Builders of hatches, air dampers and small lifting tables need an electric linear actuator that hangs between two pins and pushes or pulls a load over a fixed stroke. Their sites have 230 V, 50 Hz mains and a two-pole extend-off-retract wall switch, but no controller. Operators hold the switch too long and loads jam, so neither may do damage. When the power goes, the load must stay where it is, also under vibration.

The frames already exist. Both pins are 12.7 mm thick and parallel. They stand 386.6 mm apart when closed and 150 mm further apart when open. Nothing on the load side stops the rod from turning. Some users want to sense the position from outside, without opening the unit. One fitter holds it overhead while the pins go in.

We build geared drives. Our shop cannot roll screw threads and cannot cast pure aluminium.

| Target | Value |
|---|---|
| Yearly volume | 8,000 |
| Load moved, push or pull | 2,000 N |
| Time for the full stroke under that load | 14 s at most |
| Load held at rest, push or pull | 10,000 N |
| Force on an obstruction | 5,000 N at most |
| Overrun at either end of the stroke | 3 mm at most |
| End play, pin to pin | 1 mm at most |
| Cross-section | 105 mm wide, 180 mm high |
| Mass | 8 kg at most |
| Supply current | 1.5 A at most |
| Duty | 25% at 25 °C |
| Surroundings | −25 to 65 °C, IP45 |

## Design

**What the loads ask for**

I size for 2,250 N moving and 11,350 N at rest, about an eighth over the brief. Four cases matter: a steady push or pull, a standing load in either direction, running into an end, and stalling on a jammed load. The useful power is small: 2,250 N × 12.7 mm/s = 29 W. The standing load sizes the metal, and the jam sizes the drive.

**Fitting a motor between fixed pins**

With only a mains switch, I want a motor that reverses by wiring alone. A two-phase induction motor with a run capacitor does that: the switch feeds one winding directly and the other through the capacitor. A DC motor would need a rectifier inside the actuator, and relays behind it to reverse.

The motor with its brake and cap is 219 mm long and the tube round the screw is 257 mm. In line they make 476 mm, and the pins are 386.6 mm apart. So the motor lies above the tube, 77.5 mm from the screw's axis, with a gearbox across the rear.

**Screw and gears**

A ball screw would waste less power, but it runs backwards. At 11,350 N and 90% efficiency it returns 11,350 × 5.08 / 2π × 0.9 = 8.3 N m, or 0.44 N m at the motor. The load would then hang on a 0.5 N m brake alone, and on any clutch in between. An acme 3/4-5 thread has a lead angle of 5.6°, against a friction angle of 8.8° at a coefficient of 0.15, so it locks itself. At 0.10 the friction angle is only 5.9°, so a spring-applied brake stays on the motor for that case, for vibration and to stop the rotor coasting.

At a coefficient of 0.15 the screw needs 4.8 N m for 2,250 N. One spur pair of about 19:1 on an 11-tooth pinion needs a wheel over 200 mm across. A worm at 60% efficiency asks 4.8 / 18.7 / 0.6 = 0.43 N m of a motor that I estimate at 0.33 N m. Two spur stages, 11 to 60 and 19 to 65 teeth in module 1, give 18.7:1. With 10% loss they ask 0.29 N m. At 2,800 rpm the screw turns at 150 rpm and the rod moves 12.7 mm/s.

**Ends and jams**

Limit switches would cover the ends but not a jam. A ball clutch covers both. Six 10 mm balls in the output gear sit in cone seats in a hub keyed to the screw. Four disc springs press them in with 460 N. The cones alone give 460 × tan 30° × 19 mm = 5.0 N m; friction adds to that, and the clutch nut is set on the bench to slip at 7.5 N m.

A polyurethane buffer cushions each end. The front one sits behind a steel washer on the screw's tip, so the turning screw does not rub rubber on the nut.

**The path of the standing load**

- A push runs from rod to nut, screw, hub, lock nut and rear thrust bearing, then straight into the rear adapter.
- A pull runs through the front thrust bearing into the front housing, which presses on the tube's end. Four M5 bolts, screwed into the tube, carry it back to the rear cover and adapter. The bolts see 11,350 / 4 / 14.2 mm² = 200 MPa from the load alone and yield at 640 MPa; their preload is still to be set.
- No thrust crosses the gear teeth.
- The screw's shoulder, less the hub's chamfer and keyway, carries 11,350 / 43 mm² = 264 MPa in a push, which 42CrMo4 takes when toughened to yield at about 750 MPa.
- Over 207 mm, its 13 mm relief would buckle at about 68 kN.
- The rod's end presses on the bronze nut with 11,350 / 112 mm² = 102 MPa. At its front end, chamfers leave 81 mm² against the adapter, or 140 MPa in a push. These are two of the tighter spots: cast CuSn12 yields at about 140 MPa, annealed 304 at about 205 MPa.
- In a pull, both gearbox castings bend. Between adapter and bolts the cover takes 2 × 2,838 N × 22.3 mm = 127 N m. Ribs 20 mm high would see about 135 MPa at their tips; at 23 mm they see about 110 MPa. The front housing takes 11,350 N / π × 15.7 mm = 57 N m across the tube's bore, or about 95 MPa. A380 yields at about 160 MPa. These sums leave out the peaks at corners.

An acetal guide on the nut has four lobes that run in the corners of the tube's 50 mm square bore, so the rod needs no outside restraint. Three magnets in the guide pass under T-slots in the tube, where users clamp sensors.

**Pieces and how 8,000 a year makes them**

Gearbox housing and cover are die-cast in A380, with 3 mm main walls, ribs between screw and bolts, and machined seats. Zinc would fill ribs and thin walls better, but it would add 0.7 kg. Motor shields and cap are die-cast A380 too. The tube is extruded 6063, which gives square bore, sensor slots and bolt ports in one section; the front plate is cut from an extrusion of its own.

The two large gears are pressed and sintered, which forms the output gear's ball pockets along with its teeth. Both small pinions are hobbed, with run-out room on the motor shaft. We cannot roll the acme thread, so it is cut on a centre, with a relief at its inner end.

The rotor cage has to be A380 as well. Because that alloy conducts worse than pure aluminium, the bars are about 20 mm² and the end rings 9 × 10 mm.

Bought parts include bearings, bushes, brake, capacitor, thermal switch, terminal strip, seals and gland. All wired parts sit on the motor, so no wire crosses into the gearbox.

**Keeping water out while the rod breathes**

Each stroke moves 640 mm² × 150 mm = 96 cm³ of air. A sealed tube would pump water past the lip seal. The air goes through a hole into the gearbox and out through a breather membrane. Gaskets and O-rings close the other joints.

**Order of assembly**

1. Build and wire the motor, then close its cap.
2. Screw the motor to the front housing from inside the open gearbox.
3. Join screw, nut, guide, tip stop and rod, and pass the journal through the housing.
4. Fit the front bearing, cluster, bench-set clutch and lock nut. Choose the end shim for 0.1 mm play.
5. Fit rear cover, tube and long bolts, then the front plate with bush and seal.
6. Turn the front adapter parallel to the rear one, then roll and stake the rod onto it.

**Check against the brief**

| Target | Verdict |
|---|---|
| Pins and stroke | Met at first touch of the buffers: 12.8 mm holes, 386.6 mm closed, 150 mm stroke |
| Overrun 3 mm | To be tested. At 4,470 N the front buffer carries 18 MPa and the rear one 9 MPa. The polyurethane's hardness must still be chosen to keep the squeeze within 3 of its 8 mm |
| 2,000 N in 14 s | To be tested. 11.8 s at 2,800 rpm; the motor's torque is an estimate |
| Hold 10,000 N | To be tested. The stresses worked above are acceptable, but the rolled rod joint in a pull and the gearbox castings at 65 °C need proof |
| Load stays put under vibration | To be tested. The brake holds only through the clutch's 7.5 N m; without thread friction 10,000 N would bring 8.1 N m, so the friction that remains must be measured |
| No damage when held on or jammed | To be tested. Clutch wear, and the windings' heat until the thermal switch opens, have to be worked out |
| Obstruction 5,000 N | To be tested. 7.5 N m gives 3,540 N at friction 0.15 and 4,470 N at 0.10 |
| End play 1 mm | Met when new: 0.1 in the bearings, 0.19 in the thread, 0.2 at the pins, about 0.5 mm |
| No restraint on the rod | To be tested. At 7.5 N m the guide's four lobes take about 95 N each if they share alike; wear and creep of the acetal are not shown |
| Sensing from outside | To be tested: three slots lie over the magnets, but no sensor has been tried |
| 105 × 180 mm | Met: 93 × 163 mm |
| 8 kg | Missed: about 8.4 kg by estimate |
| 1.5 A | To be tested; about 1.25 A expected |
| 25% duty at 25 °C | To be tested |
| −25 to 65 °C | To be tested; in warm air the thermal switch will shorten the duty |
| IP45 | To be tested |
| 8,000 a year | Not costed; the processes were chosen for this number |

The mass is the price of an induction motor. One fitter holds it overhead, so 0.4 kg must still come off before release, first in the steel motor shell. In aluminium the shell would be 0.37 kg lighter, which is not quite enough. At 110 °C its 84.5 mm seat would also grow about 0.08 mm more than the stator, and that is the whole press between them. A fit that holds when hot, and the rest of the mass, have to be worked out; the model still has the full-weight steel shell. The second weak spot is a start against a jam. The clutch needs about 7.5 / 18.7 / 0.9 = 0.45 N m at the motor, which is all I expect from it at standstill, so the motor needs more starting torque before release. If it does not slip, the motor stalls until the thermal switch opens. One that closed again as it cooled could start the rod on someone freeing the load, so this is a self-holding type: a small heater keeps it open until the wall switch is off. It must be tried at −25 °C before release, where that heater may be too weak, and a mains failure lets it close as well. The user must therefore turn the wall switch off before freeing a load. The user must also keep the load axial: fully extended, the rod's two supports are only 77 mm apart, centre to centre.

design.py (build123d, millimetres) builds the pieces and their assembly, and ends with product, the parts list, where each made piece names the folder of its shop programs. Its other words: bodies: what moves as one, the first standing still; joins: how the copies of a body hold; joints: a tree, each at 0 in the pose drawn; holds_by: the pair that keeps a setting, or hand, or load; stops: copies that meet at the end of a range; couples: gears, screws, belts and cables; order: each copy with the way it comes from, and how far; show: about six seconds of the product at work; stands: false if it is held, hung or bolted down; mounted: what a wall, door or bench holds; in_place: wound, tied or threaded where it sits; yearly: how many are made in a year; spec: the ratings, loads, sizes and flows of such a product; lead: screwed in along its way; harnesses: wires and cables with their ends, holds and runs, cut to length; fills: oil, gas, sand, potting or vacuum in a vessel, not drawn. Part 1 of 3:

FILE: design.py
"""Electric linear actuator: 230 V induction motor, 18.7:1 spur gears, ball clutch, acme screw, 150 mm stroke."""
import math

from build123d import *

# Pieces lie along z. Stations (Z_...) count forward from the rear pin; y is up from the screw's axis.
STROKE = 150
PIN_HOLE = 12.8  # for 1/2 inch mounting pins
PIN_SPAN = STROKE + 236.6
BOLT_X, BOLT_Y = 33, 23  # the four M5 bolts at each end of the tube
M4_CLEAR, M5_CLEAR, LEAD_IN = 4.5, 5.6, 0.5
PLAY, PRESS_FIT = 0.04, 0.04  # on the diameter of a register, and of a pressed seat
COARSE = {3: 0.5, 4: 0.7, 5: 0.8, 8: 1.25}  # thread pitches
GASKET_T, SQUEEZE = 0.8, 0.09  # one sheet for all hard gaskets, and what the bolts take off it
CORD, RING_GROOVE_W, RING_GROOVE_DEPTH = 1.5, 2, 1.15  # one cord for all O-rings

# Gears
MODULE, PRESSURE_ANGLE, BACKLASH, SHIFT = 1, 20, 0.06, 0.35
PINION_TEETH, WHEEL_TEETH, CLUSTER_TEETH, OUTPUT_TEETH = 11, 60, 19, 65
CLUSTER_Y = MODULE * (CLUSTER_TEETH + OUTPUT_TEETH) / 2
MOTOR_Y = CLUSTER_Y + MODULE * (PINION_TEETH + WHEEL_TEETH) / 2
CLUSTER_L, CLUSTER_W, CLUSTER_BORE, CLUSTER_SEAT_D, CLUSTER_FLOAT = 18.5, 10.6, 11.99, 16.03, 0.5
NEEDLE_D, NEEDLE_L, NEEDLE_SET = 12.02, 8, 0.2  # HK 0808, whose thin cup closes to the size of its N7 bore
WHEEL_L, WHEEL_W, WHEEL_HUB_D, WHEEL_BORE, WHEEL_RECESS_D, WHEEL_RECESS = 10.4, 6.5, 24, 16, 20, 2.6
OUTPUT_W, OUTPUT_BORE = 8.4, 23.1
AXLE_D, AXLE_L, AXLE_SEAT_D, AXLE_BOSS_D, SHIM_T = 8, 30, 7.97, 14, 0.5

# Gearbox
BOX_W, BOX_H, BOX_R = 78, 58, 6  # the square end behind the tube
BULGE_D, BULGE_Y = 75, -1.25
NECK_W, WALL, ROOM_D, DRAFT = 72.4, 3, 70.8, 1.1
COVER_DEPTH, COVER_FLOOR, COVER_EDGE_R, COVER_BOSS_D, COVER_BOSS_H = 42.5, 4, 6, 43, 2.5
NOTCH_W, NOTCH_FLOOR, TOP_BOLT_Y = 16, 16.5, MOTOR_Y + 29.5
SOCKET_D, SOCKET_BORE, SOCKET_H, RIB_H, RIB_W = 50, 43, 5, 23, 4
PARTING_H, PLATE_H, MOTOR_PAD_H, TUBE_PAD_H = 4.5, 11.5, 14.5, 19.8  # levels of the front housing
SPIGOT_D, SPIGOT_H, NOSE_D, NOSE_H, THRUST_SEAT, THRUST_SEAT_D = 49.6, 23, 34, 30, 16.5, 29.5
DOWEL_D, DOWEL_L, DOWEL_DEPTH, DOWELS = 3, 12, 7.5, [(-31.6, 74), (31.6, 74)]
COVER_AXLE_BOSS, COVER_AXLE_DEPTH, HOUSING_AXLE_BOSS, HOUSING_AXLE_DEPTH = 14.8, 7.5, 4.5, 5.5
TOP_BOLT_DEPTH = 9.5
AIR_AT, VENT_AT, VENT_D = (21, 21), (0, 80), 3  # the tube breathes through the gearbox, and this through a membrane

# Cover tube and front plate
TUBE_L, TUBE_W, TUBE_H, LOBE_R = 257, 58, 56.4, 5.2
SLOT_W, SLOT_MOUTH, LIP_X, LIP_Y, LIP_T = 28.6, 23.4, 35, 34, 2  # sensor T-slots in both sides and below
TUBE_BORE, TUBE_BORE_R, PORT_D, PORT_THREAD = 50, 5.3, 4.2, 20
FRONT_T, SEAL_D, SEAL_W = 12.7, 50.8, 6.4
GUIDE_BUSH_BORE, GUIDE_BUSH_D, GUIDE_BUSH_L = 28.6, 32.54, 15.9  # wrapped bush for a 1 1/8 inch rod

# Rod and adapters
ROD_D = 28.55
ROD_BORE, ROD_SOCKET, ROD_THREAD, ROD_THREAD_L, FINE_PITCH = 24, 24.6, 28, 12, 1
CRIMP_R, CRIMP_DEPTH, CRIMP_FROM_END, STAKE_FROM_END = 4.4, 1.7, 6, 10
HEAD_L, HEAD_HOLE = 20.3, 9.6
SHANK_D, SHANK_L, SHANK_GROOVE_D, SHANK_GROOVE_Z = ROD_SOCKET - 0.1, 22, ROD_SOCKET - 2 * RING_GROOVE_DEPTH, -17
EYE_D, EYE_END, EYE_L, EYE_NUT_AF, EYE_NUT_T = 25.4, 13, 30, 36, 6
EYE_THREAD, EYE_PITCH, EYE_AF, EYE_RECESS_D = 30, 1.5, 35, 24.6
EYE_GROOVE_D, EYE_GROOVE_Z = EYE_THREAD - 2 * RING_GROOVE_DEPTH, 24

# Screw, nut and clutch
ACME_D, LEAD, ACME_ANGLE, ACME_FLAT, ACME_CLEAR = 19.05, 5.08, 29, 1.85, 0.25  # Acme 3/4-5
ACME_DEPTH = LEAD / 2 + ACME_CLEAR
JOURNAL_D, SEAT_D, TAIL_D, TAIL_L, RELIEF_D, RELIEF_L = 14.98, 11.98, 9.98, 16, 13, 5.5
LOCK_THREAD, LOCK_NUT_T, DRIVE_KEY = 12, 8, (4, 20, 2.5)  # DIN 6885: width, length, depth in the shaft
TIP_D, TIP_THREAD, TIP_DEPTH, TIP_WASHER_D, TIP_WASHER_T, STOP_WASHER_T = 11.98, 8, 19, 23, 4, 2.5
BUFFER_D, BUFFER_BORE, BUFFER_L, REAR_BUFFER_D, REAR_BUFFER_BORE = 21.5, 12.2, 8, 33, 20.6
NUT_AF, NUT_HEX_L, NUT_ACME_L, NUT_L, NUT_NOSE_D, NUT_MOUTH_D, NUT_MOUTH_L = 35, 20, 28, 41, 32, 20, 1.7
CLIP_GROOVE_D, CLIP_GROOVE_W, CLIP_T = 30.3, 1.6, 1.5  # DIN 471, 32
GUIDE_L, GUIDE_WALL, GUIDE_LOBE_D = 23, 2.2, 10.2
MAGNET_D, MAGNET_L, MAGNETS = 4, 8, [(21.1, -7.5), (-21.1, -7.5), (0, -21.1)]  # one under each sensor slot
BUSH_BORE, BUSH_D, BUSH_L, BUSH_PROUD = 15, 21, 15, 3
TAIL_BUSH_BORE, TAIL_BUSH_D, TAIL_BUSH_L, TAIL_BUSH_SET = 10, 14, 10, 0.3
THRUST_D, THRUST_H, TAIL_THRUST_D, TAIL_THRUST_H, RACE_T = 28, 7.5, 24, 5.75, 2.75  # AXK 1528 and AXK 1024 with their washers
END_SHIM_T, END_PLAY = 0.5, 0.1  # the shim is chosen at assembly
HUB_L, HUB_D, HUB_AF, HUB_BORE, HUB_KEYWAY, HUB_THREAD_L = 42, 20, 18, 12.02, 7.8, 8
HUB_SEAT_D, HUB_SEAT_Z, HUB_FACE, HUB_FLANGE_D, HUB_FLANGE_T, HUB_NECK_D = 23, 19.2, 28, 50, 4, 21
BALL_D, BALLS, BALL_R, BALL_SEAT_D, RAMP = 10, 6, 19, 5.6, 30  # the balls bear on the flanks of cones
PRESSURE_D, PRESSURE_T, PRESSURE_PLAY = 41.5, 2, 0.2
DISCS, DISC_H, CLUTCH_NUT_T = 4, 2.05, 6  # each disc spring is 2.3 high when free: 460 N; the greased clutch is set on the bench to slip at 7.5 N m

# Motor: 0.33 N m at 2800 rpm, 0.45 at the start, 0.9 at breakdown; 25 % duty
SHELL_D, SHELL_L, FLANGE_D, FLANGE_T, TIE_XY, EAR_R, TIE_L = 88.9, 121.5, 93, 5, 34.7, 4, 135
MOTOR_NECK_D, MOTOR_NECK_L, LAND_D, LAND_H = 65, 12.5, 91, 0.7
SHELL_BORE, STATOR_SEAT_D, SHELL_MOUTH_D, REGISTER_L, REGISTER_GROOVE_Z = 83.7, 84.5, 85, 6.2, 2.6
REGISTER_D, REGISTER_GROOVE_D = SHELL_MOUTH_D - PLAY, SHELL_MOUTH_D - 2 * RING_GROOVE_DEPTH
PILOT_D, PILOT_L, MOTOR_RING_R, MOUNT_R, MOUNT_ANGLES = 30, 3, 30.25, 23, (-15, 50, 130, 195)  # the screws stand clear of the cluster wheel
BEARING_BORE, BEARING_D, BEARING_W, BEARING_BOSS_D, SHAFT_HOLE_D, WAVE_H = 15, 32, 9, 39, 22, 1.6  # 6002
DRIVE_SEAT, BRAKE_BOSS_L, WEB_T, CAP_SPIGOT_D = 7.5, 6.5, 3, 83
CORE_L, SHEET_T, STATOR_BORE, SLOTS, TOOTH_W, SLOT_R0, SLOT_R1, SLOT_GAP = 70, 0.5, 44.7, 24, 2.4, 23.4, 33.3, 1.8
STATOR_D, END_TURN_L, PHASE_R, PHASE_PAPER_T, PHASE_PAPER_W = STATOR_SEAT_D + 2 * PRESS_FIT, 18, 30.5, 0.5, 14.5
ROTOR_D, ROTOR_BORE, BARS, SKEW, END_RING_R, END_RING_W, END_RING_L = 44, 18, 18, 15, 17, 9, 10
BAR_HEAD_D, BAR_HEAD_R, BAR_FOOT_D, BAR_FOOT_R = 3.6, 19.5, 2, 14.8
PINION_L, RUNOUT_D, RUNOUT_L, SHAFT_BODY_D, STUB_D, STUB_L, CENTRE_D = 8.5, 9, 10.5, 17.6, 6, 17, 2.5
MOTOR_BEARING_SEAT_D, ROTOR_SEAT_D, COLLAR_D, COLLAR_L = BEARING_BORE + 0.01, ROTOR_BORE + 0.03, 19.4, 3
BRAKE_KEY = (2, 8, 1.2)  # DIN 6885
BRAKE_D, BRAKE_L, BRAKE_SCREW_R, BRAKE_THREAD = 46, 28, 20, 8
STANDOFFS, STANDOFF_L, BOSS_H = [(-23, 21), (0, -31.5)], 30, 2
EARTHS, CAP_EARTH, CAP_EARTH_H, EARTH_THREAD, TAG_T = [(-29.5, -19), (29.5, -19)], (0, -32.5), 9.5, 7.8, 0.75  # the cord's earth, and both ends of the cap's
LEADS_AT, LEADS_D, LEADS_WALL = (-12, 29), 10, 1.5  # for the grommet
CAP_D, CAP_L, CAP_DRAFT, CAP_EDGE_R, CAP_LEDGE, CAP_SCREW_X = 88.2, 71.5, 0.6, 5, 11.5, 37
CHANNEL_R, CHANNEL_FLARE, CHANNEL_BLEND, GROOVE_W, GROOVE_DEPTH = 5.5, 15, 5.5, 12, 3.5
FLUTE_ANGLE, FLUTE_R, FLUTE_DEPTH = 27, 5, 0.6
CAP_WALL, CAP_GASKET_T, CAP_GASKET_GAP, CAP_WASHER_T, POST_THREAD = 2.3, 2.5, 2, 0.8, 9
GLAND_AT, GLAND_THREAD, GLAND_PITCH, GLAND_H, GLAND_WALL, CABLE_D = (-14, 21), 16, 1.5, 20, 7, 9.4

# Carrier and terminal strip
CARRIER_W, CARRIER_L, CARRIER_T, CARRIER_BEND_R, CARRIER_EAR_W, CARRIER_EAR_L = 44, 76, 1.5, 1.5, 12, 8.5
UPSTAND_TURN, UPSTAND_Y = -20, 20  # turned so that the cord comes down its inner face, beside the strip
UPSTAND_LEFT, UPSTAND_RIGHT, UPSTAND_H, STRIP_UP = -26, 18, 14.5, 9
TONGUE_X, TONGUE_W, TONGUE_H, TONGUE_WAIST, CORD_TIE_UP = -20.3, 8, 29, 5, 24.5
TIE_SLOT_X, TIE_SLOT_W, TIE_SLOT_L = -21.5, 2.5, 5  # for a 2.5 mm cable tie
POLES, POLE_PITCH, POLE_H, STRIP_W, STRIP_BASE = 5, 8, 3.4, 16.5, 6.4

# Stations
GAP = GASKET_T - SQUEEZE
Z_HOUSING = 68.5
Z_COVER = Z_HOUSING - GAP
Z_COVER_BACK = Z_COVER - COVER_DEPTH
Z_SOCKET = Z_COVER_BACK + COVER_FLOOR
Z_SHOULDER = Z_HOUSING + THRUST_SEAT - THRUST_H
Z_HUB = Z_SHOULDER - HUB_L
Z_HUB_FLANGE = Z_HUB + HUB_FACE
Z_DRIVE_KEY = Z_HUB + HUB_L / 2
Z_LOCK_NUT = Z_HUB - LOCK_NUT_T
Z_RECESS = Z_LOCK_NUT - END_SHIM_T - TAIL_THRUST_H - END_PLAY
Z_TAIL_BUSH = Z_RECESS - TAIL_BUSH_SET - TAIL_BUSH_L
BALL_SEAT_DEPTH = BALL_SEAT_D / 2 * math.tan(math.radians(RAMP))
Z_BALLS = Z_HUB_FLANGE + BALL_SEAT_DEPTH - BALL_D / 2 / math.cos(math.radians(RAMP))
Z_PRESSURE = Z_BALLS - BALL_D / 2 - PRESSURE_T
Z_DISCS = Z_PRESSURE - DISCS * DISC_H
Z_CLUSTER = Z_COVER - COVER_AXLE_BOSS + SHIM_T + CLUSTER_FLOAT / 2
Z_TUBE = Z_HOUSING + TUBE_PAD_H + GAP
Z_FRONT = Z_TUBE + TUBE_L + GAP
FRONT_SPIGOT_L = GUIDE_BUSH_L + SEAL_W - FRONT_T
Z_NUT = Z_HOUSING + NOSE_H + BUFFER_L
Z_THREAD = Z_NUT + 0.5
Z_ROD = Z_NUT + NUT_ACME_L
ROD_L = PIN_SPAN - HEAD_HOLE - Z_ROD
Z_TIP = Z_ROD + STROKE
THREAD_L = Z_TIP - Z_THREAD
TIP_L = STOP_WASHER_T + BUFFER_L
Z_MOTOR = Z_HOUSING + MOTOR_PAD_H
Z_DRIVE_SHIELD = Z_MOTOR + MOTOR_NECK_L + FLANGE_T
Z_SHELL = Z_DRIVE_SHIELD + LAND_H
Z_BRAKE_SHIELD = Z_SHELL + SHELL_L + LAND_H
Z_CORE = Z_SHELL + (SHELL_L - CORE_L) / 2
Z_SHAFT = Z_HOUSING - 1
Z_DRIVE_BEARING = Z_DRIVE_SHIELD - FLANGE_T - DRIVE_SEAT
Z_BRAKE_BEARING = Z_BRAKE_SHIELD + FLANGE_T - WAVE_H - BEARING_W
Z_BRAKE = Z_BRAKE_SHIELD + FLANGE_T + WEB_T
Z_STUB = Z_BRAKE_BEARING + BEARING_W
Z_KEY = Z_BRAKE + 7
Z_CARRIER = Z_BRAKE + BOSS_H + STANDOFF_L
Z_CAP = Z_BRAKE_SHIELD + FLANGE_T + CAP_GASKET_GAP
POST_TOP = FLANGE_T + CAP_GASKET_GAP + CAP_LEDGE - CAP_WALL
CAP_EARTH_Z = CAP_L - CAP_WALL - CAP_EARTH_H

UP = (Align.CENTER, Align.CENTER, Align.MIN)
FLIP = Rot(0, 180, 0)


def polar(r, degrees):
    return r * math.cos(math.radians(degrees)), r * math.sin(math.radians(degrees))


def slope(degrees):
    return math.tan(math.radians(degrees))


def corners(x, y):
    return [(x, y), (-x, y), (-x, -y), (x, -y)]


BOLTS = corners(BOLT_X, BOLT_Y)
TIES = corners(TIE_XY, TIE_XY)
MOUNTS = [polar(MOUNT_R, angle) for angle in MOUNT_ANGLES]
BALL_PLACES = [polar(BALL_R, 360 * i / BALLS) for i in range(BALLS)]
BRAKE_SCREWS = [polar(BRAKE_SCREW_R, 120 * i) for i in range(3)]
CAP_SCREWS = [(CAP_SCREW_X, 0), (-CAP_SCREW_X, 0)]
STRIP_SCREWS = [(side * POLE_PITCH * (POLES / 2 - 1), 0) for side in (1, -1)]
LOBES = corners(*[TUBE_BORE / 2 - TUBE_BORE_R] * 2)


def section(*points):
    """A face through (radius, z) points, to be revolved about z."""
    with BuildSketch(Plane.XZ) as sketch:
        Polygon(*points, align=None)
    return sketch.sketch


def discs(d, places=((0, 0),), z=0):
    """Circles on the level z, for bosses and holes."""
    with BuildSketch(Plane.XY.offset(z)) as sketch:
        with Locations(*places):
            Circle(d / 2)
    return sketch.sketch


def drilled(d, depth, places, z=0, way=1):
    """Blind holes that start on the level z and end in a drill's point."""
    with BuildPart() as hole:
        revolve(section((0, 0), (d / 2, 0), (d / 2, way * depth), (0, way * (depth + d / 2 / slope(70)))), Axis.Z)
    return [Pos(x, y, z) * hole.part for x, y in places]


def tapped(d, depth, places, z=0, way=1):
    """Blind threads of that depth, with the drilled hole beyond them."""
    core, end = d / 2 - COARSE[d] / 2, depth + 2 * COARSE[d]
    with BuildPart() as hole:
        revolve(section((0, 0), (d / 2, 0), (d / 2, way * depth), (core, way * depth), (core, way * end), (0, way * (end + core / slope(70)))), Axis.Z)
    return [Pos(x, y, z) * hole.part for x, y in places]


def rounded(sketch, height, taper):
    """A drafted core with rounded edges at its far end."""
    with BuildPart() as core:
        extrude(sketch, height, taper=taper)
        fillet(core.edges().group_by(Axis.Z)[-1], 1)
    return core.part


def ring(outer, inner, height):
    with BuildPart() as part:
        revolve(section((inner / 2, 0), (outer / 2, 0), (outer / 2, height), (inner / 2, height)), Axis.Z)
    return part.part


def feather_key(shaft_d, width, length, depth):
    """A round-ended key that lies in the +x side of a shaft."""
    with BuildPart() as key:
        with BuildSketch(Plane.YZ.offset(shaft_d / 2 - depth)):
            SlotOverall(length, width, rotation=90)
        extrude(amount=width)
    return key.part


def teeth(count, shift=0, turn=0):
    """Involute spur teeth; the first points along x, turned by so many degrees."""
    pitch_r, alpha = MODULE * count / 2, math.radians(PRESSURE_ANGLE)
    base, tip, root = pitch_r * math.cos(alpha), pitch_r + MODULE * (1 + shift), pitch_r - MODULE * (1.25 - shift)
    thick = MODULE * (math.pi / 2 + 2 * shift * math.tan(alpha)) - BACKLASH

    def half(r):
        a = math.acos(min(base / r, 1))
        return math.degrees(thick / 2 / pitch_r + math.tan(alpha) - alpha - math.tan(a) + a)

    foot = root + 0.3 * MODULE
    middle = (max(base, foot) + tip) / 2
    blend = half(foot) + math.degrees(0.25 * MODULE / root)
    with BuildLine() as tooth:
        for side in (1, -1):
            flank = ThreePointArc(*[polar(r, side * half(r)) for r in (tip, middle, foot)])
            TangentArc(flank @ 1, polar(root, side * blend), tangent=flank % 1)
        RadiusArc(polar(tip, half(tip)), polar(tip, -half(tip)), tip)
        RadiusArc(polar(root, 360 / count - blend), polar(root, blend), root)
    return Face(Wire([Rot(0, 0, turn + 360 * i / count) * edge for i in range(count) for edge in tooth.edges()]))


def acme_groove(floor, way, start, length):
    """The turns of an acme groove whose floor lies at that radius; way 1 opens it outward, -1 inward."""
    rise = ACME_DEPTH + 0.3
    mouth = ACME_FLAT / 2 + rise * slope(ACME_ANGLE / 2)
    shape = section((floor, -ACME_FLAT / 2), (floor + way * rise, -mouth), (floor + way * rise, mouth), (floor, ACME_FLAT / 2))
    with BuildPart() as turn:
        with BuildLine() as path:
            Helix(LEAD, LEAD, floor)
        sweep(shape, path.line, is_frenet=True)
    return [Pos(0, 0, start + LEAD * i) * turn.part for i in range(-1, int(length / LEAD) + 2)]


# ---- Gearbox

def square_end(inset=0):
    with BuildSketch() as sketch:
        RectangleRounded(BOX_W - 2 * inset, BOX_H - 2 * inset, BOX_R - inset)
    return sketch.sketch


def neck(inset=0):
    """The gearbox from the screw's axis up round the motor."""
    with BuildSketch() as sketch:
        Rectangle(NECK_W - 2 * inset, MOTOR_Y, align=(Align.CENTER, Align.MIN))
        with Locations((0, MOTOR_Y)):
            Circle(NECK_W / 2 - inset)
    return sketch.sketch


def notch(width, y=TOP_BOLT_Y):
    with BuildSketch() as sketch:
        with Locations((0, y + 10)):
            SlotCenterToCenter(20, width, rotation=90)
    return sketch.sketch


def gear_room(*shapes):
    """The room for the gears, between the bosses of bolts and dowels."""
    with BuildSketch() as sketch:
        add(shapes or [neck(WALL), square_end(WALL), discs(ROOM_D)])
        add([discs(DOWEL_D + 2.6, DOWELS), discs(10.4, BOLTS), notch(10)], mode=Mode.SUBTRACT)
        offset(amount=-2)
        offset(amount=2)
    return sketch.sketch


def make_rear_cover():
    floor = COVER_DEPTH - COVER_FLOOR
    with BuildPart() as upper:
        extrude(neck(), COVER_DEPTH, taper=DRAFT)
        fillet(upper.edges().group_by(Axis.Z)[-1].filter_by(lambda e: e.center().Y > 1), COVER_EDGE_R)
    with BuildPart() as bulge:
        extrude(discs(BULGE_D, [(0, BULGE_Y)]), COVER_DEPTH, taper=DRAFT)
        fillet(bulge.edges().group_by(Axis.Z)[-1], COVER_EDGE_R)
    with BuildPart() as room:
        add(rounded(gear_room(), floor, DRAFT))
        extrude(Pos(0, 0, floor) * notch(NOTCH_W + 2 * WALL), NOTCH_FLOOR - WALL - floor, taper=DRAFT, mode=Mode.SUBTRACT)
        with BuildSketch(Plane.XY.offset(floor)) as ribs:  # a collar and ribs carry the pull from the adapter to the four bolts
            Circle(SOCKET_D / 2)
            with Locations((0, BOLT_Y), (0, RIB_W / 2 - BOLT_Y)):
                Rectangle(BOX_W, RIB_W)
            Rectangle(BOX_W, RIB_W)
            fillet(ribs.vertices().filter_by(lambda v: 5 < abs(v.X) < 20), 1.2)
        extrude(amount=-RIB_H, taper=DRAFT, mode=Mode.SUBTRACT)
        extrude(discs(SOCKET_BORE, z=floor - SOCKET_H), SOCKET_H - RIB_H, taper=-DRAFT)
        extrude(discs(AXLE_BOSS_D + 1, [(0, CLUSTER_Y)], floor), COVER_AXLE_BOSS - floor, taper=1.5, mode=Mode.SUBTRACT)
    with BuildPart() as cover:
        extrude(square_end(), COVER_DEPTH, taper=DRAFT)
        add([upper.part, bulge.part])
        extrude(discs(COVER_BOSS_D, z=COVER_DEPTH), COVER_BOSS_H, taper=10)
        add(room.part, mode=Mode.SUBTRACT)
        extrude(Pos(0, 0, COVER_DEPTH) * notch(NOTCH_W + 0.6), NOTCH_FLOOR - COVER_DEPTH, taper=DRAFT, mode=Mode.SUBTRACT)
        with BuildSketch(Plane.XY.offset(floor - SOCKET_H)):  # twelve points index the rear adapter in steps of 30 degrees
            for turn in (0, 30):
                RegularPolygon(EYE_AF / 2 + 0.3, 6, major_radius=False, rotation=turn)
        extrude(amount=SOCKET_H, taper=2, mode=Mode.SUBTRACT)
        extrude(discs(EYE_THREAD, z=floor), COVER_FLOOR + COVER_BOSS_H, mode=Mode.SUBTRACT)
        extrude(discs(EYE_THREAD + LEAD_IN * 2 * slope(40), z=floor), LEAD_IN, taper=40, mode=Mode.SUBTRACT)  # for the O-ring
        extrude(discs(M5_CLEAR + 0.9, BOLTS), COVER_DEPTH, taper=0.6, mode=Mode.SUBTRACT)
        extrude(discs(M5_CLEAR + 0.6, [(0, TOP_BOLT_Y)]), NOTCH_FLOOR, taper=1, mode=Mode.SUBTRACT)
        add(drilled(DOWEL_D + 0.03, DOWEL_DEPTH, DOWELS), mode=Mode.SUBTRACT)
        extrude(discs(AXLE_D + 0.03, [(0, CLUSTER_Y)], COVER_AXLE_BOSS), COVER_AXLE_DEPTH, mode=Mode.SUBTRACT)
        extrude(discs(AXLE_D - 1, [(0, CLUSTER_Y)], COVER_AXLE_BOSS), floor - COVER_AXLE_BOSS, taper=1.5, mode=Mode.SUBTRACT)
        extrude(discs(VENT_D, [VENT_AT], floor), COVER_FLOOR, taper=2, mode=Mode.SUBTRACT)
    return cover.part


def make_front_housing():
    motor, mounts = [(0, MOTOR_Y)], [(x, MOTOR_Y + y) for x, y in MOUNTS]
    with BuildPart() as room:
        add(rounded(gear_room(), PLATE_H - WALL, 2))
        extrude(discs(2 * MOUNT_R + 11.5, motor) - notch(10.4), MOTOR_PAD_H - WALL, taper=2.5)
        add(rounded(Pos(0, 0, -1) * gear_room(square_end(WALL), discs(ROOM_D - 3)), TUBE_PAD_H - WALL - 0.5, 2.5))
        add(rounded(discs(SPIGOT_D - 8), THRUST_SEAT - 0.5, 5))
        extrude(discs(AXLE_BOSS_D + 0.8, [(0, CLUSTER_Y)], TUBE_PAD_H), HOUSING_AXLE_BOSS - TUBE_PAD_H, taper=2, mode=Mode.SUBTRACT)
    parting, bulge = Pos(0, 0, PARTING_H), discs(BULGE_D, [(0, BULGE_Y)])
    with BuildPart() as housing:
        extrude(parting * neck(), PLATE_H - PARTING_H, taper=DRAFT)
        fillet(housing.edges().group_by(Axis.Z)[-1].filter_by(lambda e: e.center().Y > 1), 1.5)
        extrude(discs(NECK_W - 4, motor, PLATE_H), MOTOR_PAD_H - PLATE_H, taper=3)
        for shape in (square_end(), bulge):
            extrude(parting * shape, TUBE_PAD_H - PARTING_H, taper=DRAFT)
        for shape in (neck(), square_end(), bulge):
            extrude(parting * shape, -PARTING_H, taper=DRAFT)
        extrude(discs(SPIGOT_D, z=TUBE_PAD_H), SPIGOT_H - TUBE_PAD_H, taper=2)  # centres the tube
        extrude(discs(NOSE_D, z=SPIGOT_H), NOSE_H - SPIGOT_H, taper=3)
        with BuildSketch(Plane.XY.offset(SPIGOT_H)):  # ribs that carry the pull of the screw
            with PolarLocations(0, 4, angular_range=180):
                SlotOverall(SPIGOT_D - 2, RIB_W)
        extrude(amount=NOSE_H - SPIGOT_H - 0.5, taper=2)
        add(room.part, mode=Mode.SUBTRACT)
        extrude(discs(THRUST_SEAT_D), THRUST_SEAT, mode=Mode.SUBTRACT)
        extrude(discs(BUSH_D), NOSE_H, mode=Mode.SUBTRACT)
        extrude(discs(PILOT_D, motor), MOTOR_PAD_H, mode=Mode.SUBTRACT)
        extrude(discs(M4_CLEAR, mounts + [AIR_AT]), TUBE_PAD_H, mode=Mode.SUBTRACT)
        r, low = MOTOR_RING_R, MOTOR_PAD_H - RING_GROOVE_DEPTH
        groove = section((r - 1.1, MOTOR_PAD_H), (r - 1, low), (r + 1, low), (r + 1.1, MOTOR_PAD_H))  # for the motor's O-ring
        revolve(Pos(0, MOTOR_Y) * groove, Axis((0, MOTOR_Y, 0), (0, 0, 1)), mode=Mode.SUBTRACT)
        extrude(discs(M5_CLEAR + 0.7, BOLTS), TUBE_PAD_H, taper=1, mode=Mode.SUBTRACT)
        add(tapped(5, TOP_BOLT_DEPTH, [(0, TOP_BOLT_Y)]) + drilled(DOWEL_D, DOWEL_DEPTH, DOWELS), mode=Mode.SUBTRACT)
        extrude(discs(AXLE_SEAT_D, [(0, CLUSTER_Y)], HOUSING_AXLE_BOSS), HOUSING_AXLE_DEPTH, mode=Mode.SUBTRACT)
    return housing.part


def make_joint_gasket():
    with BuildPart() as gasket:
        with BuildSketch():
            add([neck(), square_end(), discs(BULGE_D, [(0, BULGE_Y)])])
            with BuildSketch(mode=Mode.SUBTRACT):
                add([neck(WALL + 0.2), discs(ROOM_D - 2.2)])
                add([discs(12, BOLTS[:2] + [(0, TOP_BOLT_Y)]), discs(DOWEL_D + 6.4, DOWELS)], mode=Mode.SUBTRACT)
            add([discs(M5_CLEAR, BOLTS + [(0, TOP_BOLT_Y)]), discs(DOWEL_D + 0.2, DOWELS)], mode=Mode.SUBTRACT)
        extrude(amount=GASKET_T)
    return gasket.part


def make_rear_gasket():
    with BuildPart() as gasket:
        with BuildSketch():
            add([square_end(0.1), discs(BULGE_D - 2.4, [(0, BULGE_Y / 2)])])
            add([discs(SPIGOT_D + 0.4), discs(M5_CLEAR - 0.3, BOLTS), discs(M4_CLEAR - 1.5, [AIR_AT])], mode=Mode.SUBTRACT)
        extrude(amount=GASKET_T)
    return gasket.part


def make_rear_adapter():
    shoulder, groove_end, top = EYE_L - EYE_END, EYE_GROOVE_Z + RING_GROOVE_W, Z_SOCKET + SOCKET_H
    eye, thread, groove, recess = EYE_D / 2, EYE_THREAD / 2, EYE_GROOVE_D / 2, EYE_RECESS_D / 2
    with BuildPart() as adapter:
        revolve(section((0, -EYE_END), (eye - 1, -EYE_END), (eye, 1 - EYE_END), (eye, shoulder - 1), (thread - 1, shoulder - 1), (thread, shoulder),
                        (thread, EYE_GROOVE_Z), (groove, EYE_GROOVE_Z), (groove, groove_end), (thread - PLAY / 2, groove_end), (thread - PLAY / 2, Z_SOCKET), (0, Z_SOCKET)), Axis.Z)
        with BuildSketch(Plane.XY.offset(Z_SOCKET)):
            RegularPolygon(EYE_AF / 2, 6, major_radius=False)
        extrude(amount=SOCKET_H)
        revolve(section((0, top), (recess + 1, top), (recess, top - 1), (recess, Z_RECESS), (TAIL_BUSH_D / 2, Z_RECESS), (TAIL_BUSH_D / 2, Z_TAIL_BUSH), (0, Z_TAIL_BUSH)),
                Axis.Z, mode=Mode.SUBTRACT)  # for the screw's lock nut, thrust bearing and bush
        Cylinder(PIN_HOLE / 2, EYE_AF, rotation=(0, 90, 0), mode=Mode.SUBTRACT)
    return adapter.part


# ---- Gears and clutch

def make_cluster_pinion():
    """Runs on two needle bearings; the wheel is pressed onto its seat."""
    with BuildPart() as pinion:
        extrude(teeth(CLUSTER_TEETH, turn=-90), CLUSTER_W)
        extrude(discs(CLUSTER_SEAT_D, z=CLUSTER_W), CLUSTER_L - CLUSTER_W)
        chamfer(pinion.edges().group_by(Axis.Z)[-1], LEAD_IN)
        extrude(discs(CLUSTER_BORE), CLUSTER_L, mode=Mode.SUBTRACT)
    return pinion.part


def make_cluster_wheel():
    with BuildPart() as wheel:
        extrude(discs(WHEEL_HUB_D), WHEEL_L - WHEEL_W)
        extrude(Pos(0, 0, WHEEL_L - WHEEL_W) * teeth(WHEEL_TEETH, -SHIFT, 90 + 180 / WHEEL_TEETH), WHEEL_W)
        extrude(discs(WHEEL_RECESS_D, z=WHEEL_L), -WHEEL_RECESS, taper=10, mode=Mode.SUBTRACT)
        extrude(discs(WHEEL_BORE), WHEEL_L, mode=Mode.SUBTRACT)
    return wheel.part


def make_output_gear():
    with BuildPart() as gear:
        extrude(teeth(OUTPUT_TEETH, turn=90 + 180 / OUTPUT_TEETH), OUTPUT_W)
        extrude(discs(OUTPUT_BORE), OUTPUT_W, mode=Mode.SUBTRACT)
        extrude(discs(BALL_D + 0.1, BALL_PLACES), OUTPUT_W, mode=Mode.SUBTRACT)
    return gear.part


def two_flats(play=0):
    """The section of the hub's stem, on which the pressure plates slide without turning."""
    with BuildSketch() as sketch:
        Circle((HUB_D + play) / 2)
        Rectangle(2 * HUB_D, HUB_AF + play, mode=Mode.INTERSECT)
    return sketch.sketch


def make_clutch_hub():
    bore, r, seat, flange, neck_r, back = HUB_BORE / 2, HUB_D / 2, HUB_SEAT_D / 2, HUB_FLANGE_D / 2, HUB_NECK_D / 2, HUB_FACE + HUB_FLANGE_T
    with BuildPart() as hub:
        revolve(section((bore, 0.4), (bore + 0.4, 0), (r - 0.7, 0), (r, 0.7), (r, HUB_SEAT_Z), (seat, HUB_SEAT_Z), (seat, HUB_FACE), (flange, HUB_FACE),
                        (flange, back), (neck_r, back), (neck_r, HUB_L), (bore + 0.4, HUB_L), (bore, HUB_L - 0.4)), Axis.Z)
        extrude(discs(HUB_SEAT_D) - two_flats(), HUB_SEAT_Z, mode=Mode.SUBTRACT)
        Box(HUB_KEYWAY, DRIVE_KEY[0], HUB_L, align=(Align.MIN, Align.CENTER, Align.MIN), mode=Mode.SUBTRACT)
        with Locations((0, 0, HUB_FACE)), Locations(*BALL_PLACES):
            Cone(BALL_SEAT_D / 2, 0, BALL_SEAT_DEPTH, align=UP, mode=Mode.SUBTRACT)
    return hub.part


def make_pressure_plate():
    with BuildPart() as plate:
        extrude(discs(PRESSURE_D) - two_flats(PRESSURE_PLAY), PRESSURE_T)
    return plate.part


# ---- Screw, nut and rod

def screw_steps():
    """Along the screw, whose acme thread starts at 0: its rear end, both ends of the lock nut's thread, and the hub's shoulder."""
    step = Z_LOCK_NUT + 0.3 - Z_THREAD
    return step - TAIL_L, step, Z_HUB + 2 * FINE_PITCH - Z_THREAD, Z_SHOULDER - Z_THREAD


def make_lead_screw():
    # its acme thread is cut, where a screw maker would roll it
    (start, step, threaded, shoulder), end = screw_steps(), THREAD_L + TIP_L
    tail, lock, seat, journal, relief, r, tip = [d / 2 for d in (TAIL_D, LOCK_THREAD, SEAT_D, JOURNAL_D, RELIEF_D, ACME_D, TIP_D)]
    with BuildPart() as screw:
        revolve(section((0, start), (tail - 1, start), (tail, start + 1), (tail, step), (lock, step + 1), (lock, threaded), (seat, threaded),
                        (seat, shoulder), (journal, shoulder), (journal, -RELIEF_L - 2), (relief, -RELIEF_L), (relief, 0), (r, 1.7),
                        (r, THREAD_L - 1.7), (relief, THREAD_L), (tip, THREAD_L), (tip, end), (0, end)), Axis.Z)
        add(acme_groove(r - ACME_DEPTH, 1, 0, THREAD_L), mode=Mode.SUBTRACT)
        add(tapped(TIP_THREAD, TIP_DEPTH, [(0, 0)], end, -1), mode=Mode.SUBTRACT)
        add(Pos(0, 0, Z_DRIVE_KEY - Z_THREAD) * feather_key(SEAT_D, *DRIVE_KEY), mode=Mode.SUBTRACT)
    return screw.part


def make_drive_nut():
    floor, nose, clip, mouth = ACME_D / 2 + ACME_CLEAR, NUT_NOSE_D / 2, CLIP_GROOVE_D / 2, NUT_MOUTH_D / 2
    with BuildPart() as nut:
        with BuildSketch():
            RegularPolygon(NUT_AF / 2, 6, major_radius=False)
        extrude(amount=NUT_HEX_L)
        revolve(section((0, NUT_HEX_L), (nose, NUT_HEX_L), (nose, GUIDE_L), (clip, GUIDE_L), (clip, GUIDE_L + CLIP_GROOVE_W), (nose, GUIDE_L + CLIP_GROOVE_W),
                        (nose, NUT_L - 0.5), (nose - 0.5, NUT_L), (0, NUT_L)), Axis.Z)
        revolve(section((0, 0), (mouth, 0), (floor - ACME_DEPTH, NUT_MOUTH_L), (floor - ACME_DEPTH, NUT_ACME_L - NUT_MOUTH_L),
                         (mouth, NUT_ACME_L), (0, NUT_ACME_L)), Axis.Z, mode=Mode.SUBTRACT)
        extrude(discs(ROD_THREAD, z=NUT_ACME_L), NUT_L, mode=Mode.SUBTRACT)
        add(acme_groove(floor, -1, Z_THREAD - Z_NUT - LEAD / 2, NUT_ACME_L), mode=Mode.SUBTRACT)
    return nut.part


def make_nut_guide():
    """Its four lobes run in the corners of the tube; they carry the rod's inner end and keep the nut from turning."""
    with BuildPart() as guide:
        with BuildSketch():
            RegularPolygon(NUT_AF / 2 + 0.3 + GUIDE_WALL, 6, major_radius=False)
            with PolarLocations(NUT_AF / 2 + 3, 4, 45):
                Rectangle(8, 2 * GUIDE_WALL)
            add(discs(GUIDE_LOBE_D, LOBES))
            for x, y in MAGNETS:
                SlotCenterPoint((0.8 * x, 0.8 * y), (x, y), MAGNET_D + 3)
        extrude(amount=GUIDE_L, taper=0.5)
        with BuildSketch():
            RegularPolygon(NUT_AF / 2 + 0.22, 6, major_radius=False)
        extrude(amount=NUT_HEX_L, taper=0.5, mode=Mode.SUBTRACT)
        extrude(discs(NUT_NOSE_D + 0.3), GUIDE_L, mode=Mode.SUBTRACT)
        extrude(discs(GUIDE_LOBE_D - 2 * GUIDE_WALL, LOBES, GUIDE_L), GUIDE_WALL - GUIDE_L, taper=0.5, mode=Mode.SUBTRACT)
        extrude(discs(MAGNET_D - 0.1, MAGNETS), MAGNET_L, mode=Mode.SUBTRACT)
        extrude(discs(MAGNET_D - 0.6, MAGNETS, GUIDE_L), MAGNET_L + GUIDE_WALL - GUIDE_L, taper=0.5, mode=Mode.SUBTRACT)
    return guide.part


def make_buffer():
    """Lies between two steel washers on the screw's tip, with room to bulge inside the rod."""
    return ring(BUFFER_D, BUFFER_BORE, BUFFER_L)


def make_stop_washer():
    """Takes the rubbing of the nut off the buffer."""
    return ring(TIP_WASHER_D, BUFFER_BORE, STOP_WASHER_T)


def make_rear_buffer():
    """Stretched over the end of the screw's bush; neither it nor the nut turns."""
    return ring(REAR_BUFFER_D, REAR_BUFFER_BORE, BUFFER_L)


def crimp(grow):
    """The path of the roller that closes the rod onto its adapter, with z = 0 at the rod's end."""
    with BuildPart() as roller:
        with Locations((0, 0, -CRIMP_FROM_END)):
            Torus(ROD_D / 2 - CRIMP_DEPTH + CRIMP_R, CRIMP_R + grow)
    return roller.part


def rod_tube():
    """The rod before it is closed onto its adapter."""
    bore, socket, thread, r = ROD_BORE / 2, ROD_SOCKET / 2, ROD_THREAD / 2, ROD_D / 2
    with BuildPart() as tube:
        revolve(section((bore, 0), (thread - 0.6, 0), (thread, 0.6), (thread, ROD_THREAD_L + 2), (r, ROD_THREAD_L + 3), (r, ROD_L - 0.5), (r - 0.5, ROD_L),
                        (socket + LEAD_IN, ROD_L), (socket, ROD_L - 2 * LEAD_IN), (socket, ROD_L - SHANK_L - 1), (bore, ROD_L - SHANK_L - 2)), Axis.Z)
    return tube.part


def make_rod():
    bore, r = ROD_SOCKET / 2, ROD_D / 2
    with BuildPart() as rod:
        add(Pos(0, 0, ROD_L) * crimp(r - bore))
        extrude(discs(ROD_D - 1), ROD_L, mode=Mode.INTERSECT)
        add(rod_tube())
        add(Pos(0, 0, ROD_L) * crimp(0), mode=Mode.SUBTRACT)
        with Locations((0, 0, ROD_L - STAKE_FROM_END)), PolarLocations(r + 0.5, 4):  # stakes
            Cylinder(1.1, 4, mode=Mode.SUBTRACT)
        with Locations((0, 0, ROD_L - CRIMP_FROM_END)), PolarLocations(r - CRIMP_DEPTH + 0.5, 4, 45):  # smaller ones in the groove
            Cylinder(0.8, 2.5, mode=Mode.SUBTRACT)
    return rod.part


def make_front_adapter():
    shank, r = SHANK_D / 2, ROD_D / 2
    with BuildPart() as adapter:
        revolve(section((0, -SHANK_L), (shank - 1, -SHANK_L), (shank, 1 - SHANK_L), (shank, 0), (r - 0.5, 0), (r, 0.5), (r, HEAD_L), (0, HEAD_L)), Axis.Z)
        fillet(adapter.edges().group_by(Axis.Z)[-1], 1.2)
        add([crimp(r - ROD_SOCKET / 2), Pos(0, 0, SHANK_GROOVE_Z) * ring(ROD_D, SHANK_GROOVE_D, RING_GROOVE_W)], mode=Mode.SUBTRACT)
        with Locations((0, 0, HEAD_HOLE)):
            Cylinder(PIN_HOLE / 2, 2 * ROD_D, rotation=(0, 90, 0), mode=Mode.SUBTRACT)
    return adapter.part


# ---- Cover tube and its front end

def tube_profile():
    side, top, slot, mouth, web = TUBE_W / 2, TUBE_H / 2, SLOT_W / 2, SLOT_MOUTH / 2, BOLT_Y - LOBE_R
    with BuildSketch() as sketch:
        Polygon((0, top), (0, 0.6 - top), (slot, 0.6 - top), (slot, LIP_T - LIP_Y), (mouth, LIP_T - LIP_Y), (mouth, -LIP_Y), (slot + 3, -LIP_Y), (slot + 3, -top),
                (BOLT_X, -top), (BOLT_X, -web - 2), (LIP_X, -web - 2), (LIP_X, -mouth), (LIP_X - LIP_T, -mouth), (LIP_X - LIP_T, -slot), (side, -slot),
                (side, slot), (LIP_X - LIP_T, slot), (LIP_X - LIP_T, mouth), (LIP_X, mouth), (LIP_X, web + 2), (BOLT_X, web + 2), (BOLT_X, top), align=None)
        with Locations(BOLTS[0], BOLTS[3]):
            Circle(LOBE_R)
        mirror(about=Plane.YZ)
        fillet(sketch.vertices().filter_by(lambda v: abs(v.X) > 1 and abs(abs(v.X) - BOLT_X) + abs(abs(v.Y) - top) > 0.1), 0.6)
        RectangleRounded(TUBE_BORE, TUBE_BORE, TUBE_BORE_R, mode=Mode.SUBTRACT)
        add(discs(PORT_D, BOLTS), mode=Mode.SUBTRACT)
    return sketch.sketch


def make_cover_tube():
    with BuildPart() as tube:
        extrude(tube_profile(), TUBE_L, dir=(0, 0, 1))
        extrude(discs(5, BOLTS), PORT_THREAD, mode=Mode.SUBTRACT)
        extrude(discs(5, BOLTS, TUBE_L), -PORT_THREAD, mode=Mode.SUBTRACT)
    return tube.part


def front_profile():
    side, top, slot, mouth, edge = TUBE_W / 2, TUBE_H / 2, SLOT_W / 2, SLOT_MOUTH / 2, BOLT_X + LOBE_R
    with BuildSketch() as sketch:
        Polygon((0, top), (0, 0.6 - top), (slot, 0.6 - top), (slot, LIP_T - LIP_Y), (mouth, LIP_T - LIP_Y), (mouth, -LIP_Y), (24.5, -LIP_Y), (edge, 1.5 - top),
                (edge, -18), (LIP_X, -mouth), (side, -slot), (side, slot), (LIP_X, mouth), (edge, 18), (edge, top), align=None)
        mirror(about=Plane.YZ)
        fillet(sketch.vertices().filter_by(lambda v: abs(v.X) > edge - 0.1 and abs(v.Y) > BOLT_Y), LOBE_R)
        fillet(sketch.vertices().filter_by(lambda v: 1 < abs(v.X) < LIP_X + 0.1 and (abs(v.Y) < 15 or abs(v.X) < 25)), 0.6)
        add(discs(M5_CLEAR, BOLTS), mode=Mode.SUBTRACT)
    return sketch.sketch

def make_front_plate():
    spigot, bush, seal, floor = SPIGOT_D / 2, GUIDE_BUSH_D / 2, SEAL_D / 2, FRONT_T - SEAL_W
    with BuildPart() as plate:
        extrude(front_profile(), FRONT_T, dir=(0, 0, 1))
        revolve(section((0, 0), (spigot, 0), (spigot, 1 - FRONT_SPIGOT_L), (spigot - 1, -FRONT_SPIGOT_L), (0, -FRONT_SPIGOT_L)), Axis.Z)  # centres it in the tube
        revolve(section((0, FRONT_T), (seal + 0.3, FRONT_T), (seal, FRONT_T - 0.8), (seal, floor), (bush + 0.3, floor), (bush, floor - 0.8), (bush, -FRONT_SPIGOT_L), (0, -FRONT_SPIGOT_L)),
                Axis.Z, mode=Mode.SUBTRACT)  # seats of seal and bush
    return plate.part


def make_front_gasket():
    with BuildPart() as gasket:
        with BuildSketch():
            Rectangle(TUBE_W, TUBE_H - 0.6)
            with Locations((0, BOLT_Y), (0, -BOLT_Y)):
                SlotCenterToCenter(2 * BOLT_X, 2 * LOBE_R)
            add([discs(SPIGOT_D + 0.4), discs(M5_CLEAR - 0.3, BOLTS)], mode=Mode.SUBTRACT)
        extrude(amount=GASKET_T)
    return gasket.part


# ---- Motor

def shield_flange():
    """A round flange, drawn out into four ears for the tie bolts."""
    reach = math.hypot(TIE_XY, TIE_XY)
    tangent = math.degrees(math.acos((FLANGE_D / 2 - EAR_R) / reach))
    with BuildSketch() as sketch:
        with BuildLine():
            for i, ear in enumerate(TIES):
                a = 45 + 90 * i
                low, high = [Vector(ear) + polar(EAR_R, a + side * tangent) for side in (-1, 1)]
                Line(polar(FLANGE_D / 2, a - tangent), low)
                RadiusArc(low, high, -EAR_R)
                Line(high, polar(FLANGE_D / 2, a + tangent))
                RadiusArc(polar(FLANGE_D / 2, a + tangent), polar(FLANGE_D / 2, a + 90 - tangent), -FLANGE_D / 2)
        make_face()
    return sketch.sketch


def register(way):
    """The shell bears, metal on metal, on a bare land, and is centred by a spigot with an O-ring."""
    land, r, groove, low, high = LAND_D / 2, REGISTER_D / 2, REGISTER_GROOVE_D / 2, REGISTER_GROOVE_Z, REGISTER_GROOVE_Z + RING_GROOVE_W
    points = [(0, 0), (land, 0), (land, LAND_H), (r, LAND_H), (r, low), (groove, low), (groove, high), (r, high), (r, REGISTER_L - 0.5), (r - 0.5, REGISTER_L), (0, REGISTER_L)]
    return section(*[(x, way * z) for x, z in points])


def make_drive_shield():
    """z = 0 is the flange's inner face; the neck and its pilot reach back to the gearbox."""
    face, seat = -FLANGE_T - MOTOR_NECK_L, -FLANGE_T - DRIVE_SEAT
    inside, neck_r, pilot = REGISTER_D / 2 - WALL, MOTOR_NECK_D / 2, (PILOT_D - PLAY) / 2
    with BuildPart() as room:
        revolve(section((BEARING_BOSS_D / 2, REGISTER_L), (BEARING_BOSS_D / 2 + 0.8, face + WALL), (neck_r - WALL - 0.3, face + WALL), (neck_r - WALL + 0.3, -1.5),
                        (inside - 0.3, -1.5), (inside + 0.1, REGISTER_L)), Axis.Z)
        fillet(room.edges().group_by(Axis.Z)[0], 1)
        with BuildSketch(Plane.XY.offset(face + WALL)):
            with Locations(*[Rot(0, 0, angle) * Pos(MOUNT_R + 1, 0) for angle in MOUNT_ANGLES]):
                SlotCenterToCenter(8, 8.6)
        extrude(amount=-FLANGE_T + 1.5 - face - WALL, taper=2, mode=Mode.SUBTRACT)
    with BuildPart() as shield:
        extrude(shield_flange(), -FLANGE_T, taper=3)
        fillet(shield.edges().group_by(Axis.Z)[0], 0.6)
        revolve(section((0, face - PILOT_L), (pilot - 0.4, face - PILOT_L), (pilot, face - PILOT_L + 0.4), (pilot, face), (neck_r, face), (neck_r + 0.4, -FLANGE_T), (0, -FLANGE_T)), Axis.Z)
        revolve(register(1), Axis.Z)
        add(room.part, mode=Mode.SUBTRACT)
        extrude(discs(BEARING_BOSS_D + 2, z=seat + BEARING_W), FLANGE_T + REGISTER_L, mode=Mode.SUBTRACT)
        extrude(discs(BEARING_D, z=seat), BEARING_W, mode=Mode.SUBTRACT)
        extrude(discs(SHAFT_HOLE_D + 1, z=seat), face - PILOT_L - seat, taper=3, mode=Mode.SUBTRACT)
        extrude(discs(4, MOUNTS, face), -face, mode=Mode.SUBTRACT)
        extrude(discs(M4_CLEAR, TIES), -FLANGE_T, mode=Mode.SUBTRACT)
    return shield.part


def make_brake_shield():
    """z = 0 is the flange's inner face; the bearing hangs inside, brake and cap stand outside."""
    inside, top, spigot = REGISTER_D / 2 - WALL, FLANGE_T + WEB_T, CAP_SPIGOT_D / 2
    with BuildPart() as room:
        revolve(section((0, -BRAKE_BOSS_L), (inside + 0.1, -BRAKE_BOSS_L), (inside - 0.5, FLANGE_T), (0, FLANGE_T)), Axis.Z)
        extrude(discs(BEARING_BOSS_D + 0.8, z=FLANGE_T), -FLANGE_T - BRAKE_BOSS_L, taper=2, mode=Mode.SUBTRACT)
        fillet(room.edges().group_by(Axis.Z)[-1], 1)
        extrude(discs(7.2, BRAKE_SCREWS, FLANGE_T), -9, taper=3, mode=Mode.SUBTRACT)
        extrude(discs(9, STANDOFFS + CAP_SCREWS + EARTHS, FLANGE_T), -3, taper=3, mode=Mode.SUBTRACT)
    with BuildPart() as shield:
        extrude(shield_flange(), FLANGE_T, taper=3)
        fillet(shield.edges().group_by(Axis.Z)[-1], 1.2)
        revolve(section((0, FLANGE_T), (spigot, FLANGE_T), (spigot - 0.2, top), (0, top)), Axis.Z)
        revolve(register(-1), Axis.Z)
        extrude(discs(BEARING_BOSS_D + 0.8, z=FLANGE_T), -FLANGE_T - BRAKE_BOSS_L, taper=2)
        add(room.part, mode=Mode.SUBTRACT)
        extrude(discs(8.4, CAP_SCREWS, top), POST_TOP - top, taper=2)
        extrude(discs(9, STANDOFFS + EARTHS, top), BOSS_H, taper=3)
        extrude(discs(BEARING_D, z=FLANGE_T), -FLANGE_T - BRAKE_BOSS_L, mode=Mode.SUBTRACT)
        extrude(discs(STUB_D + 6, z=FLANGE_T), WEB_T, taper=3, mode=Mode.SUBTRACT)
        extrude(discs(LEADS_D, [LEADS_AT], FLANGE_T), WEB_T, mode=Mode.SUBTRACT)
        extrude(discs(LEADS_D + 5, [LEADS_AT], top), LEADS_WALL - WEB_T, taper=3, mode=Mode.SUBTRACT)
        extrude(discs(4, TIES), FLANGE_T, mode=Mode.SUBTRACT)
        extrude(discs(4, STANDOFFS + EARTHS, 1), POST_TOP, mode=Mode.SUBTRACT)
        add(tapped(4, POST_THREAD, CAP_SCREWS, POST_TOP, -1) + tapped(3, BRAKE_THREAD, BRAKE_SCREWS, top, -1), mode=Mode.SUBTRACT)
    return shield.part


def shell_bore():
    """Diameters and stations from the brake end: the stator passes a wide mouth and is pressed against a shoulder."""
    stop, lip = Z_CORE - Z_SHELL, SHELL_MOUTH_D + LEAD_IN * 2
    front = [(lip, SHELL_L), (SHELL_MOUTH_D, SHELL_L - 1), (SHELL_MOUTH_D, stop + CORE_L + 3), (STATOR_SEAT_D, stop + CORE_L + 1), (STATOR_SEAT_D, stop), (SHELL_BORE, stop)]
    return front, [(SHELL_BORE, REGISTER_L + 1), (SHELL_MOUTH_D, REGISTER_L), (SHELL_MOUTH_D, 1), (lip, 0)]


def make_motor_shell():
    front, rear = shell_bore()
    with BuildPart() as shell:
        revolve(section((SHELL_D / 2, 0), (SHELL_D / 2, SHELL_L), *[(d / 2, z) for d, z in front + rear]), Axis.Z)
    return shell.part


def stator_slot(a):
    """One slot between two parallel teeth."""
    inner, outer = [r * slope(180 / SLOTS) - TOOTH_W / 2 for r in (SLOT_R0, SLOT_R1)]
    with BuildSketch() as sketch:
        Polygon((SLOT_R0, -inner), (SLOT_R1, -outer), (SLOT_R1, outer), (SLOT_R0, inner), align=None)
        fillet(sketch.vertices().group_by(Axis.X)[-1], 1.5)
    return Rot(0, 0, a) * sketch.sketch


def make_stator_core():
    with BuildPart() as core:
        with BuildSketch():
            Circle(STATOR_D / 2)
            Circle(STATOR_BORE / 2, mode=Mode.SUBTRACT)
            add([stator_slot(360 * i / SLOTS) for i in range(SLOTS)], mode=Mode.SUBTRACT)
            with PolarLocations(SLOT_R0, SLOTS):
                Rectangle(4, SLOT_GAP, mode=Mode.SUBTRACT)
        extrude(amount=CORE_L)
    return core.part


def winding(first, inner, outer):
    """One phase of two poles: two belts of six slots, and its end turns between two radii."""
    # drawn as the solid that its wires and their air fill
    slots = [stator_slot(360 * (first + i) / SLOTS + belt) for belt in (0, 180) for i in range(SLOTS // 4)]
    with BuildPart() as turns:
        add(Pos(0, 0, 3) * ring(2 * outer, 2 * inner, END_TURN_L - 3))
        fillet(turns.edges().filter_by(GeomType.CIRCLE).group_by(Axis.Z)[-1], 2)
    with BuildPart() as bend:
        for slot in slots:
            extrude(slot, 3)
        add(ring(2 * outer, 2 * inner, 3), mode=Mode.INTERSECT)
    with BuildPart() as phase:
        for slot in slots:
            extrude(Pos(0, 0, -2.5) * slot, CORE_L + 5)
        for end in (Pos(0, 0, CORE_L), Rot(0, 0, 360 * (2 * first + SLOTS // 4 - 1) / SLOTS) * Rot(180, 0, 0)):
            add([end * turns.part, end * bend.part])
    return phase.part


def make_outer_winding():
    return winding(0, PHASE_R + PHASE_PAPER_T, 39)


def make_inner_winding():
    return winding(SLOTS // 4, SLOT_R0 + 0.3, PHASE_R)


def make_phase_paper():
    """Lies between the end turns of the two phases."""
    return ring(2 * (PHASE_R + PHASE_PAPER_T), 2 * PHASE_R, PHASE_PAPER_W)


def cage_bars():
    """Drop-shaped between parallel teeth, and skewed by one stator slot."""
    head, foot = BAR_HEAD_D / 2, BAR_FOOT_D / 2
    with BuildSketch() as slot:
        with BuildLine():
            outer = ThreePointArc((BAR_HEAD_R, -head), (BAR_HEAD_R + head, 0), (BAR_HEAD_R, head))
            inner = ThreePointArc((BAR_FOOT_R, foot), (BAR_FOOT_R - foot, 0), (BAR_FOOT_R, -foot))
            Line(outer @ 1, inner @ 0)
            Line(inner @ 1, outer @ 0)
        make_face()
    with BuildPart() as bar:
        add(Solid.extrude_linear_with_rotation(slot.face(), (0, 0, 0), (0, 0, CORE_L), SKEW))
    return [Rot(0, 0, 360 * i / BARS) * bar.part for i in range(BARS)]


def make_rotor_core():
    # ground before its cage is cast; a motor maker skims the finished rotor on its shaft
    with BuildPart() as core:
        add(ring(ROTOR_D, ROTOR_BORE, CORE_L))
        add(cage_bars(), mode=Mode.SUBTRACT)
    return core.part


def end_rings():
    inner, outer = END_RING_R - END_RING_W / 2, END_RING_R + END_RING_W / 2
    with BuildPart() as rings:
        for z, way in ((0, -1), (CORE_L, 1)):
            revolve(section((inner, z), (outer, z), (outer - 0.4, z + way * END_RING_L), (inner + 0.4, z + way * END_RING_L)), Axis.Z)
    return rings.part


def make_rotor_cage():
    # bars and rings are twice as heavy as pure aluminium would need, for the die-casting alloy
    with BuildPart() as cage:
        add([*cage_bars(), end_rings()])
    return cage.part
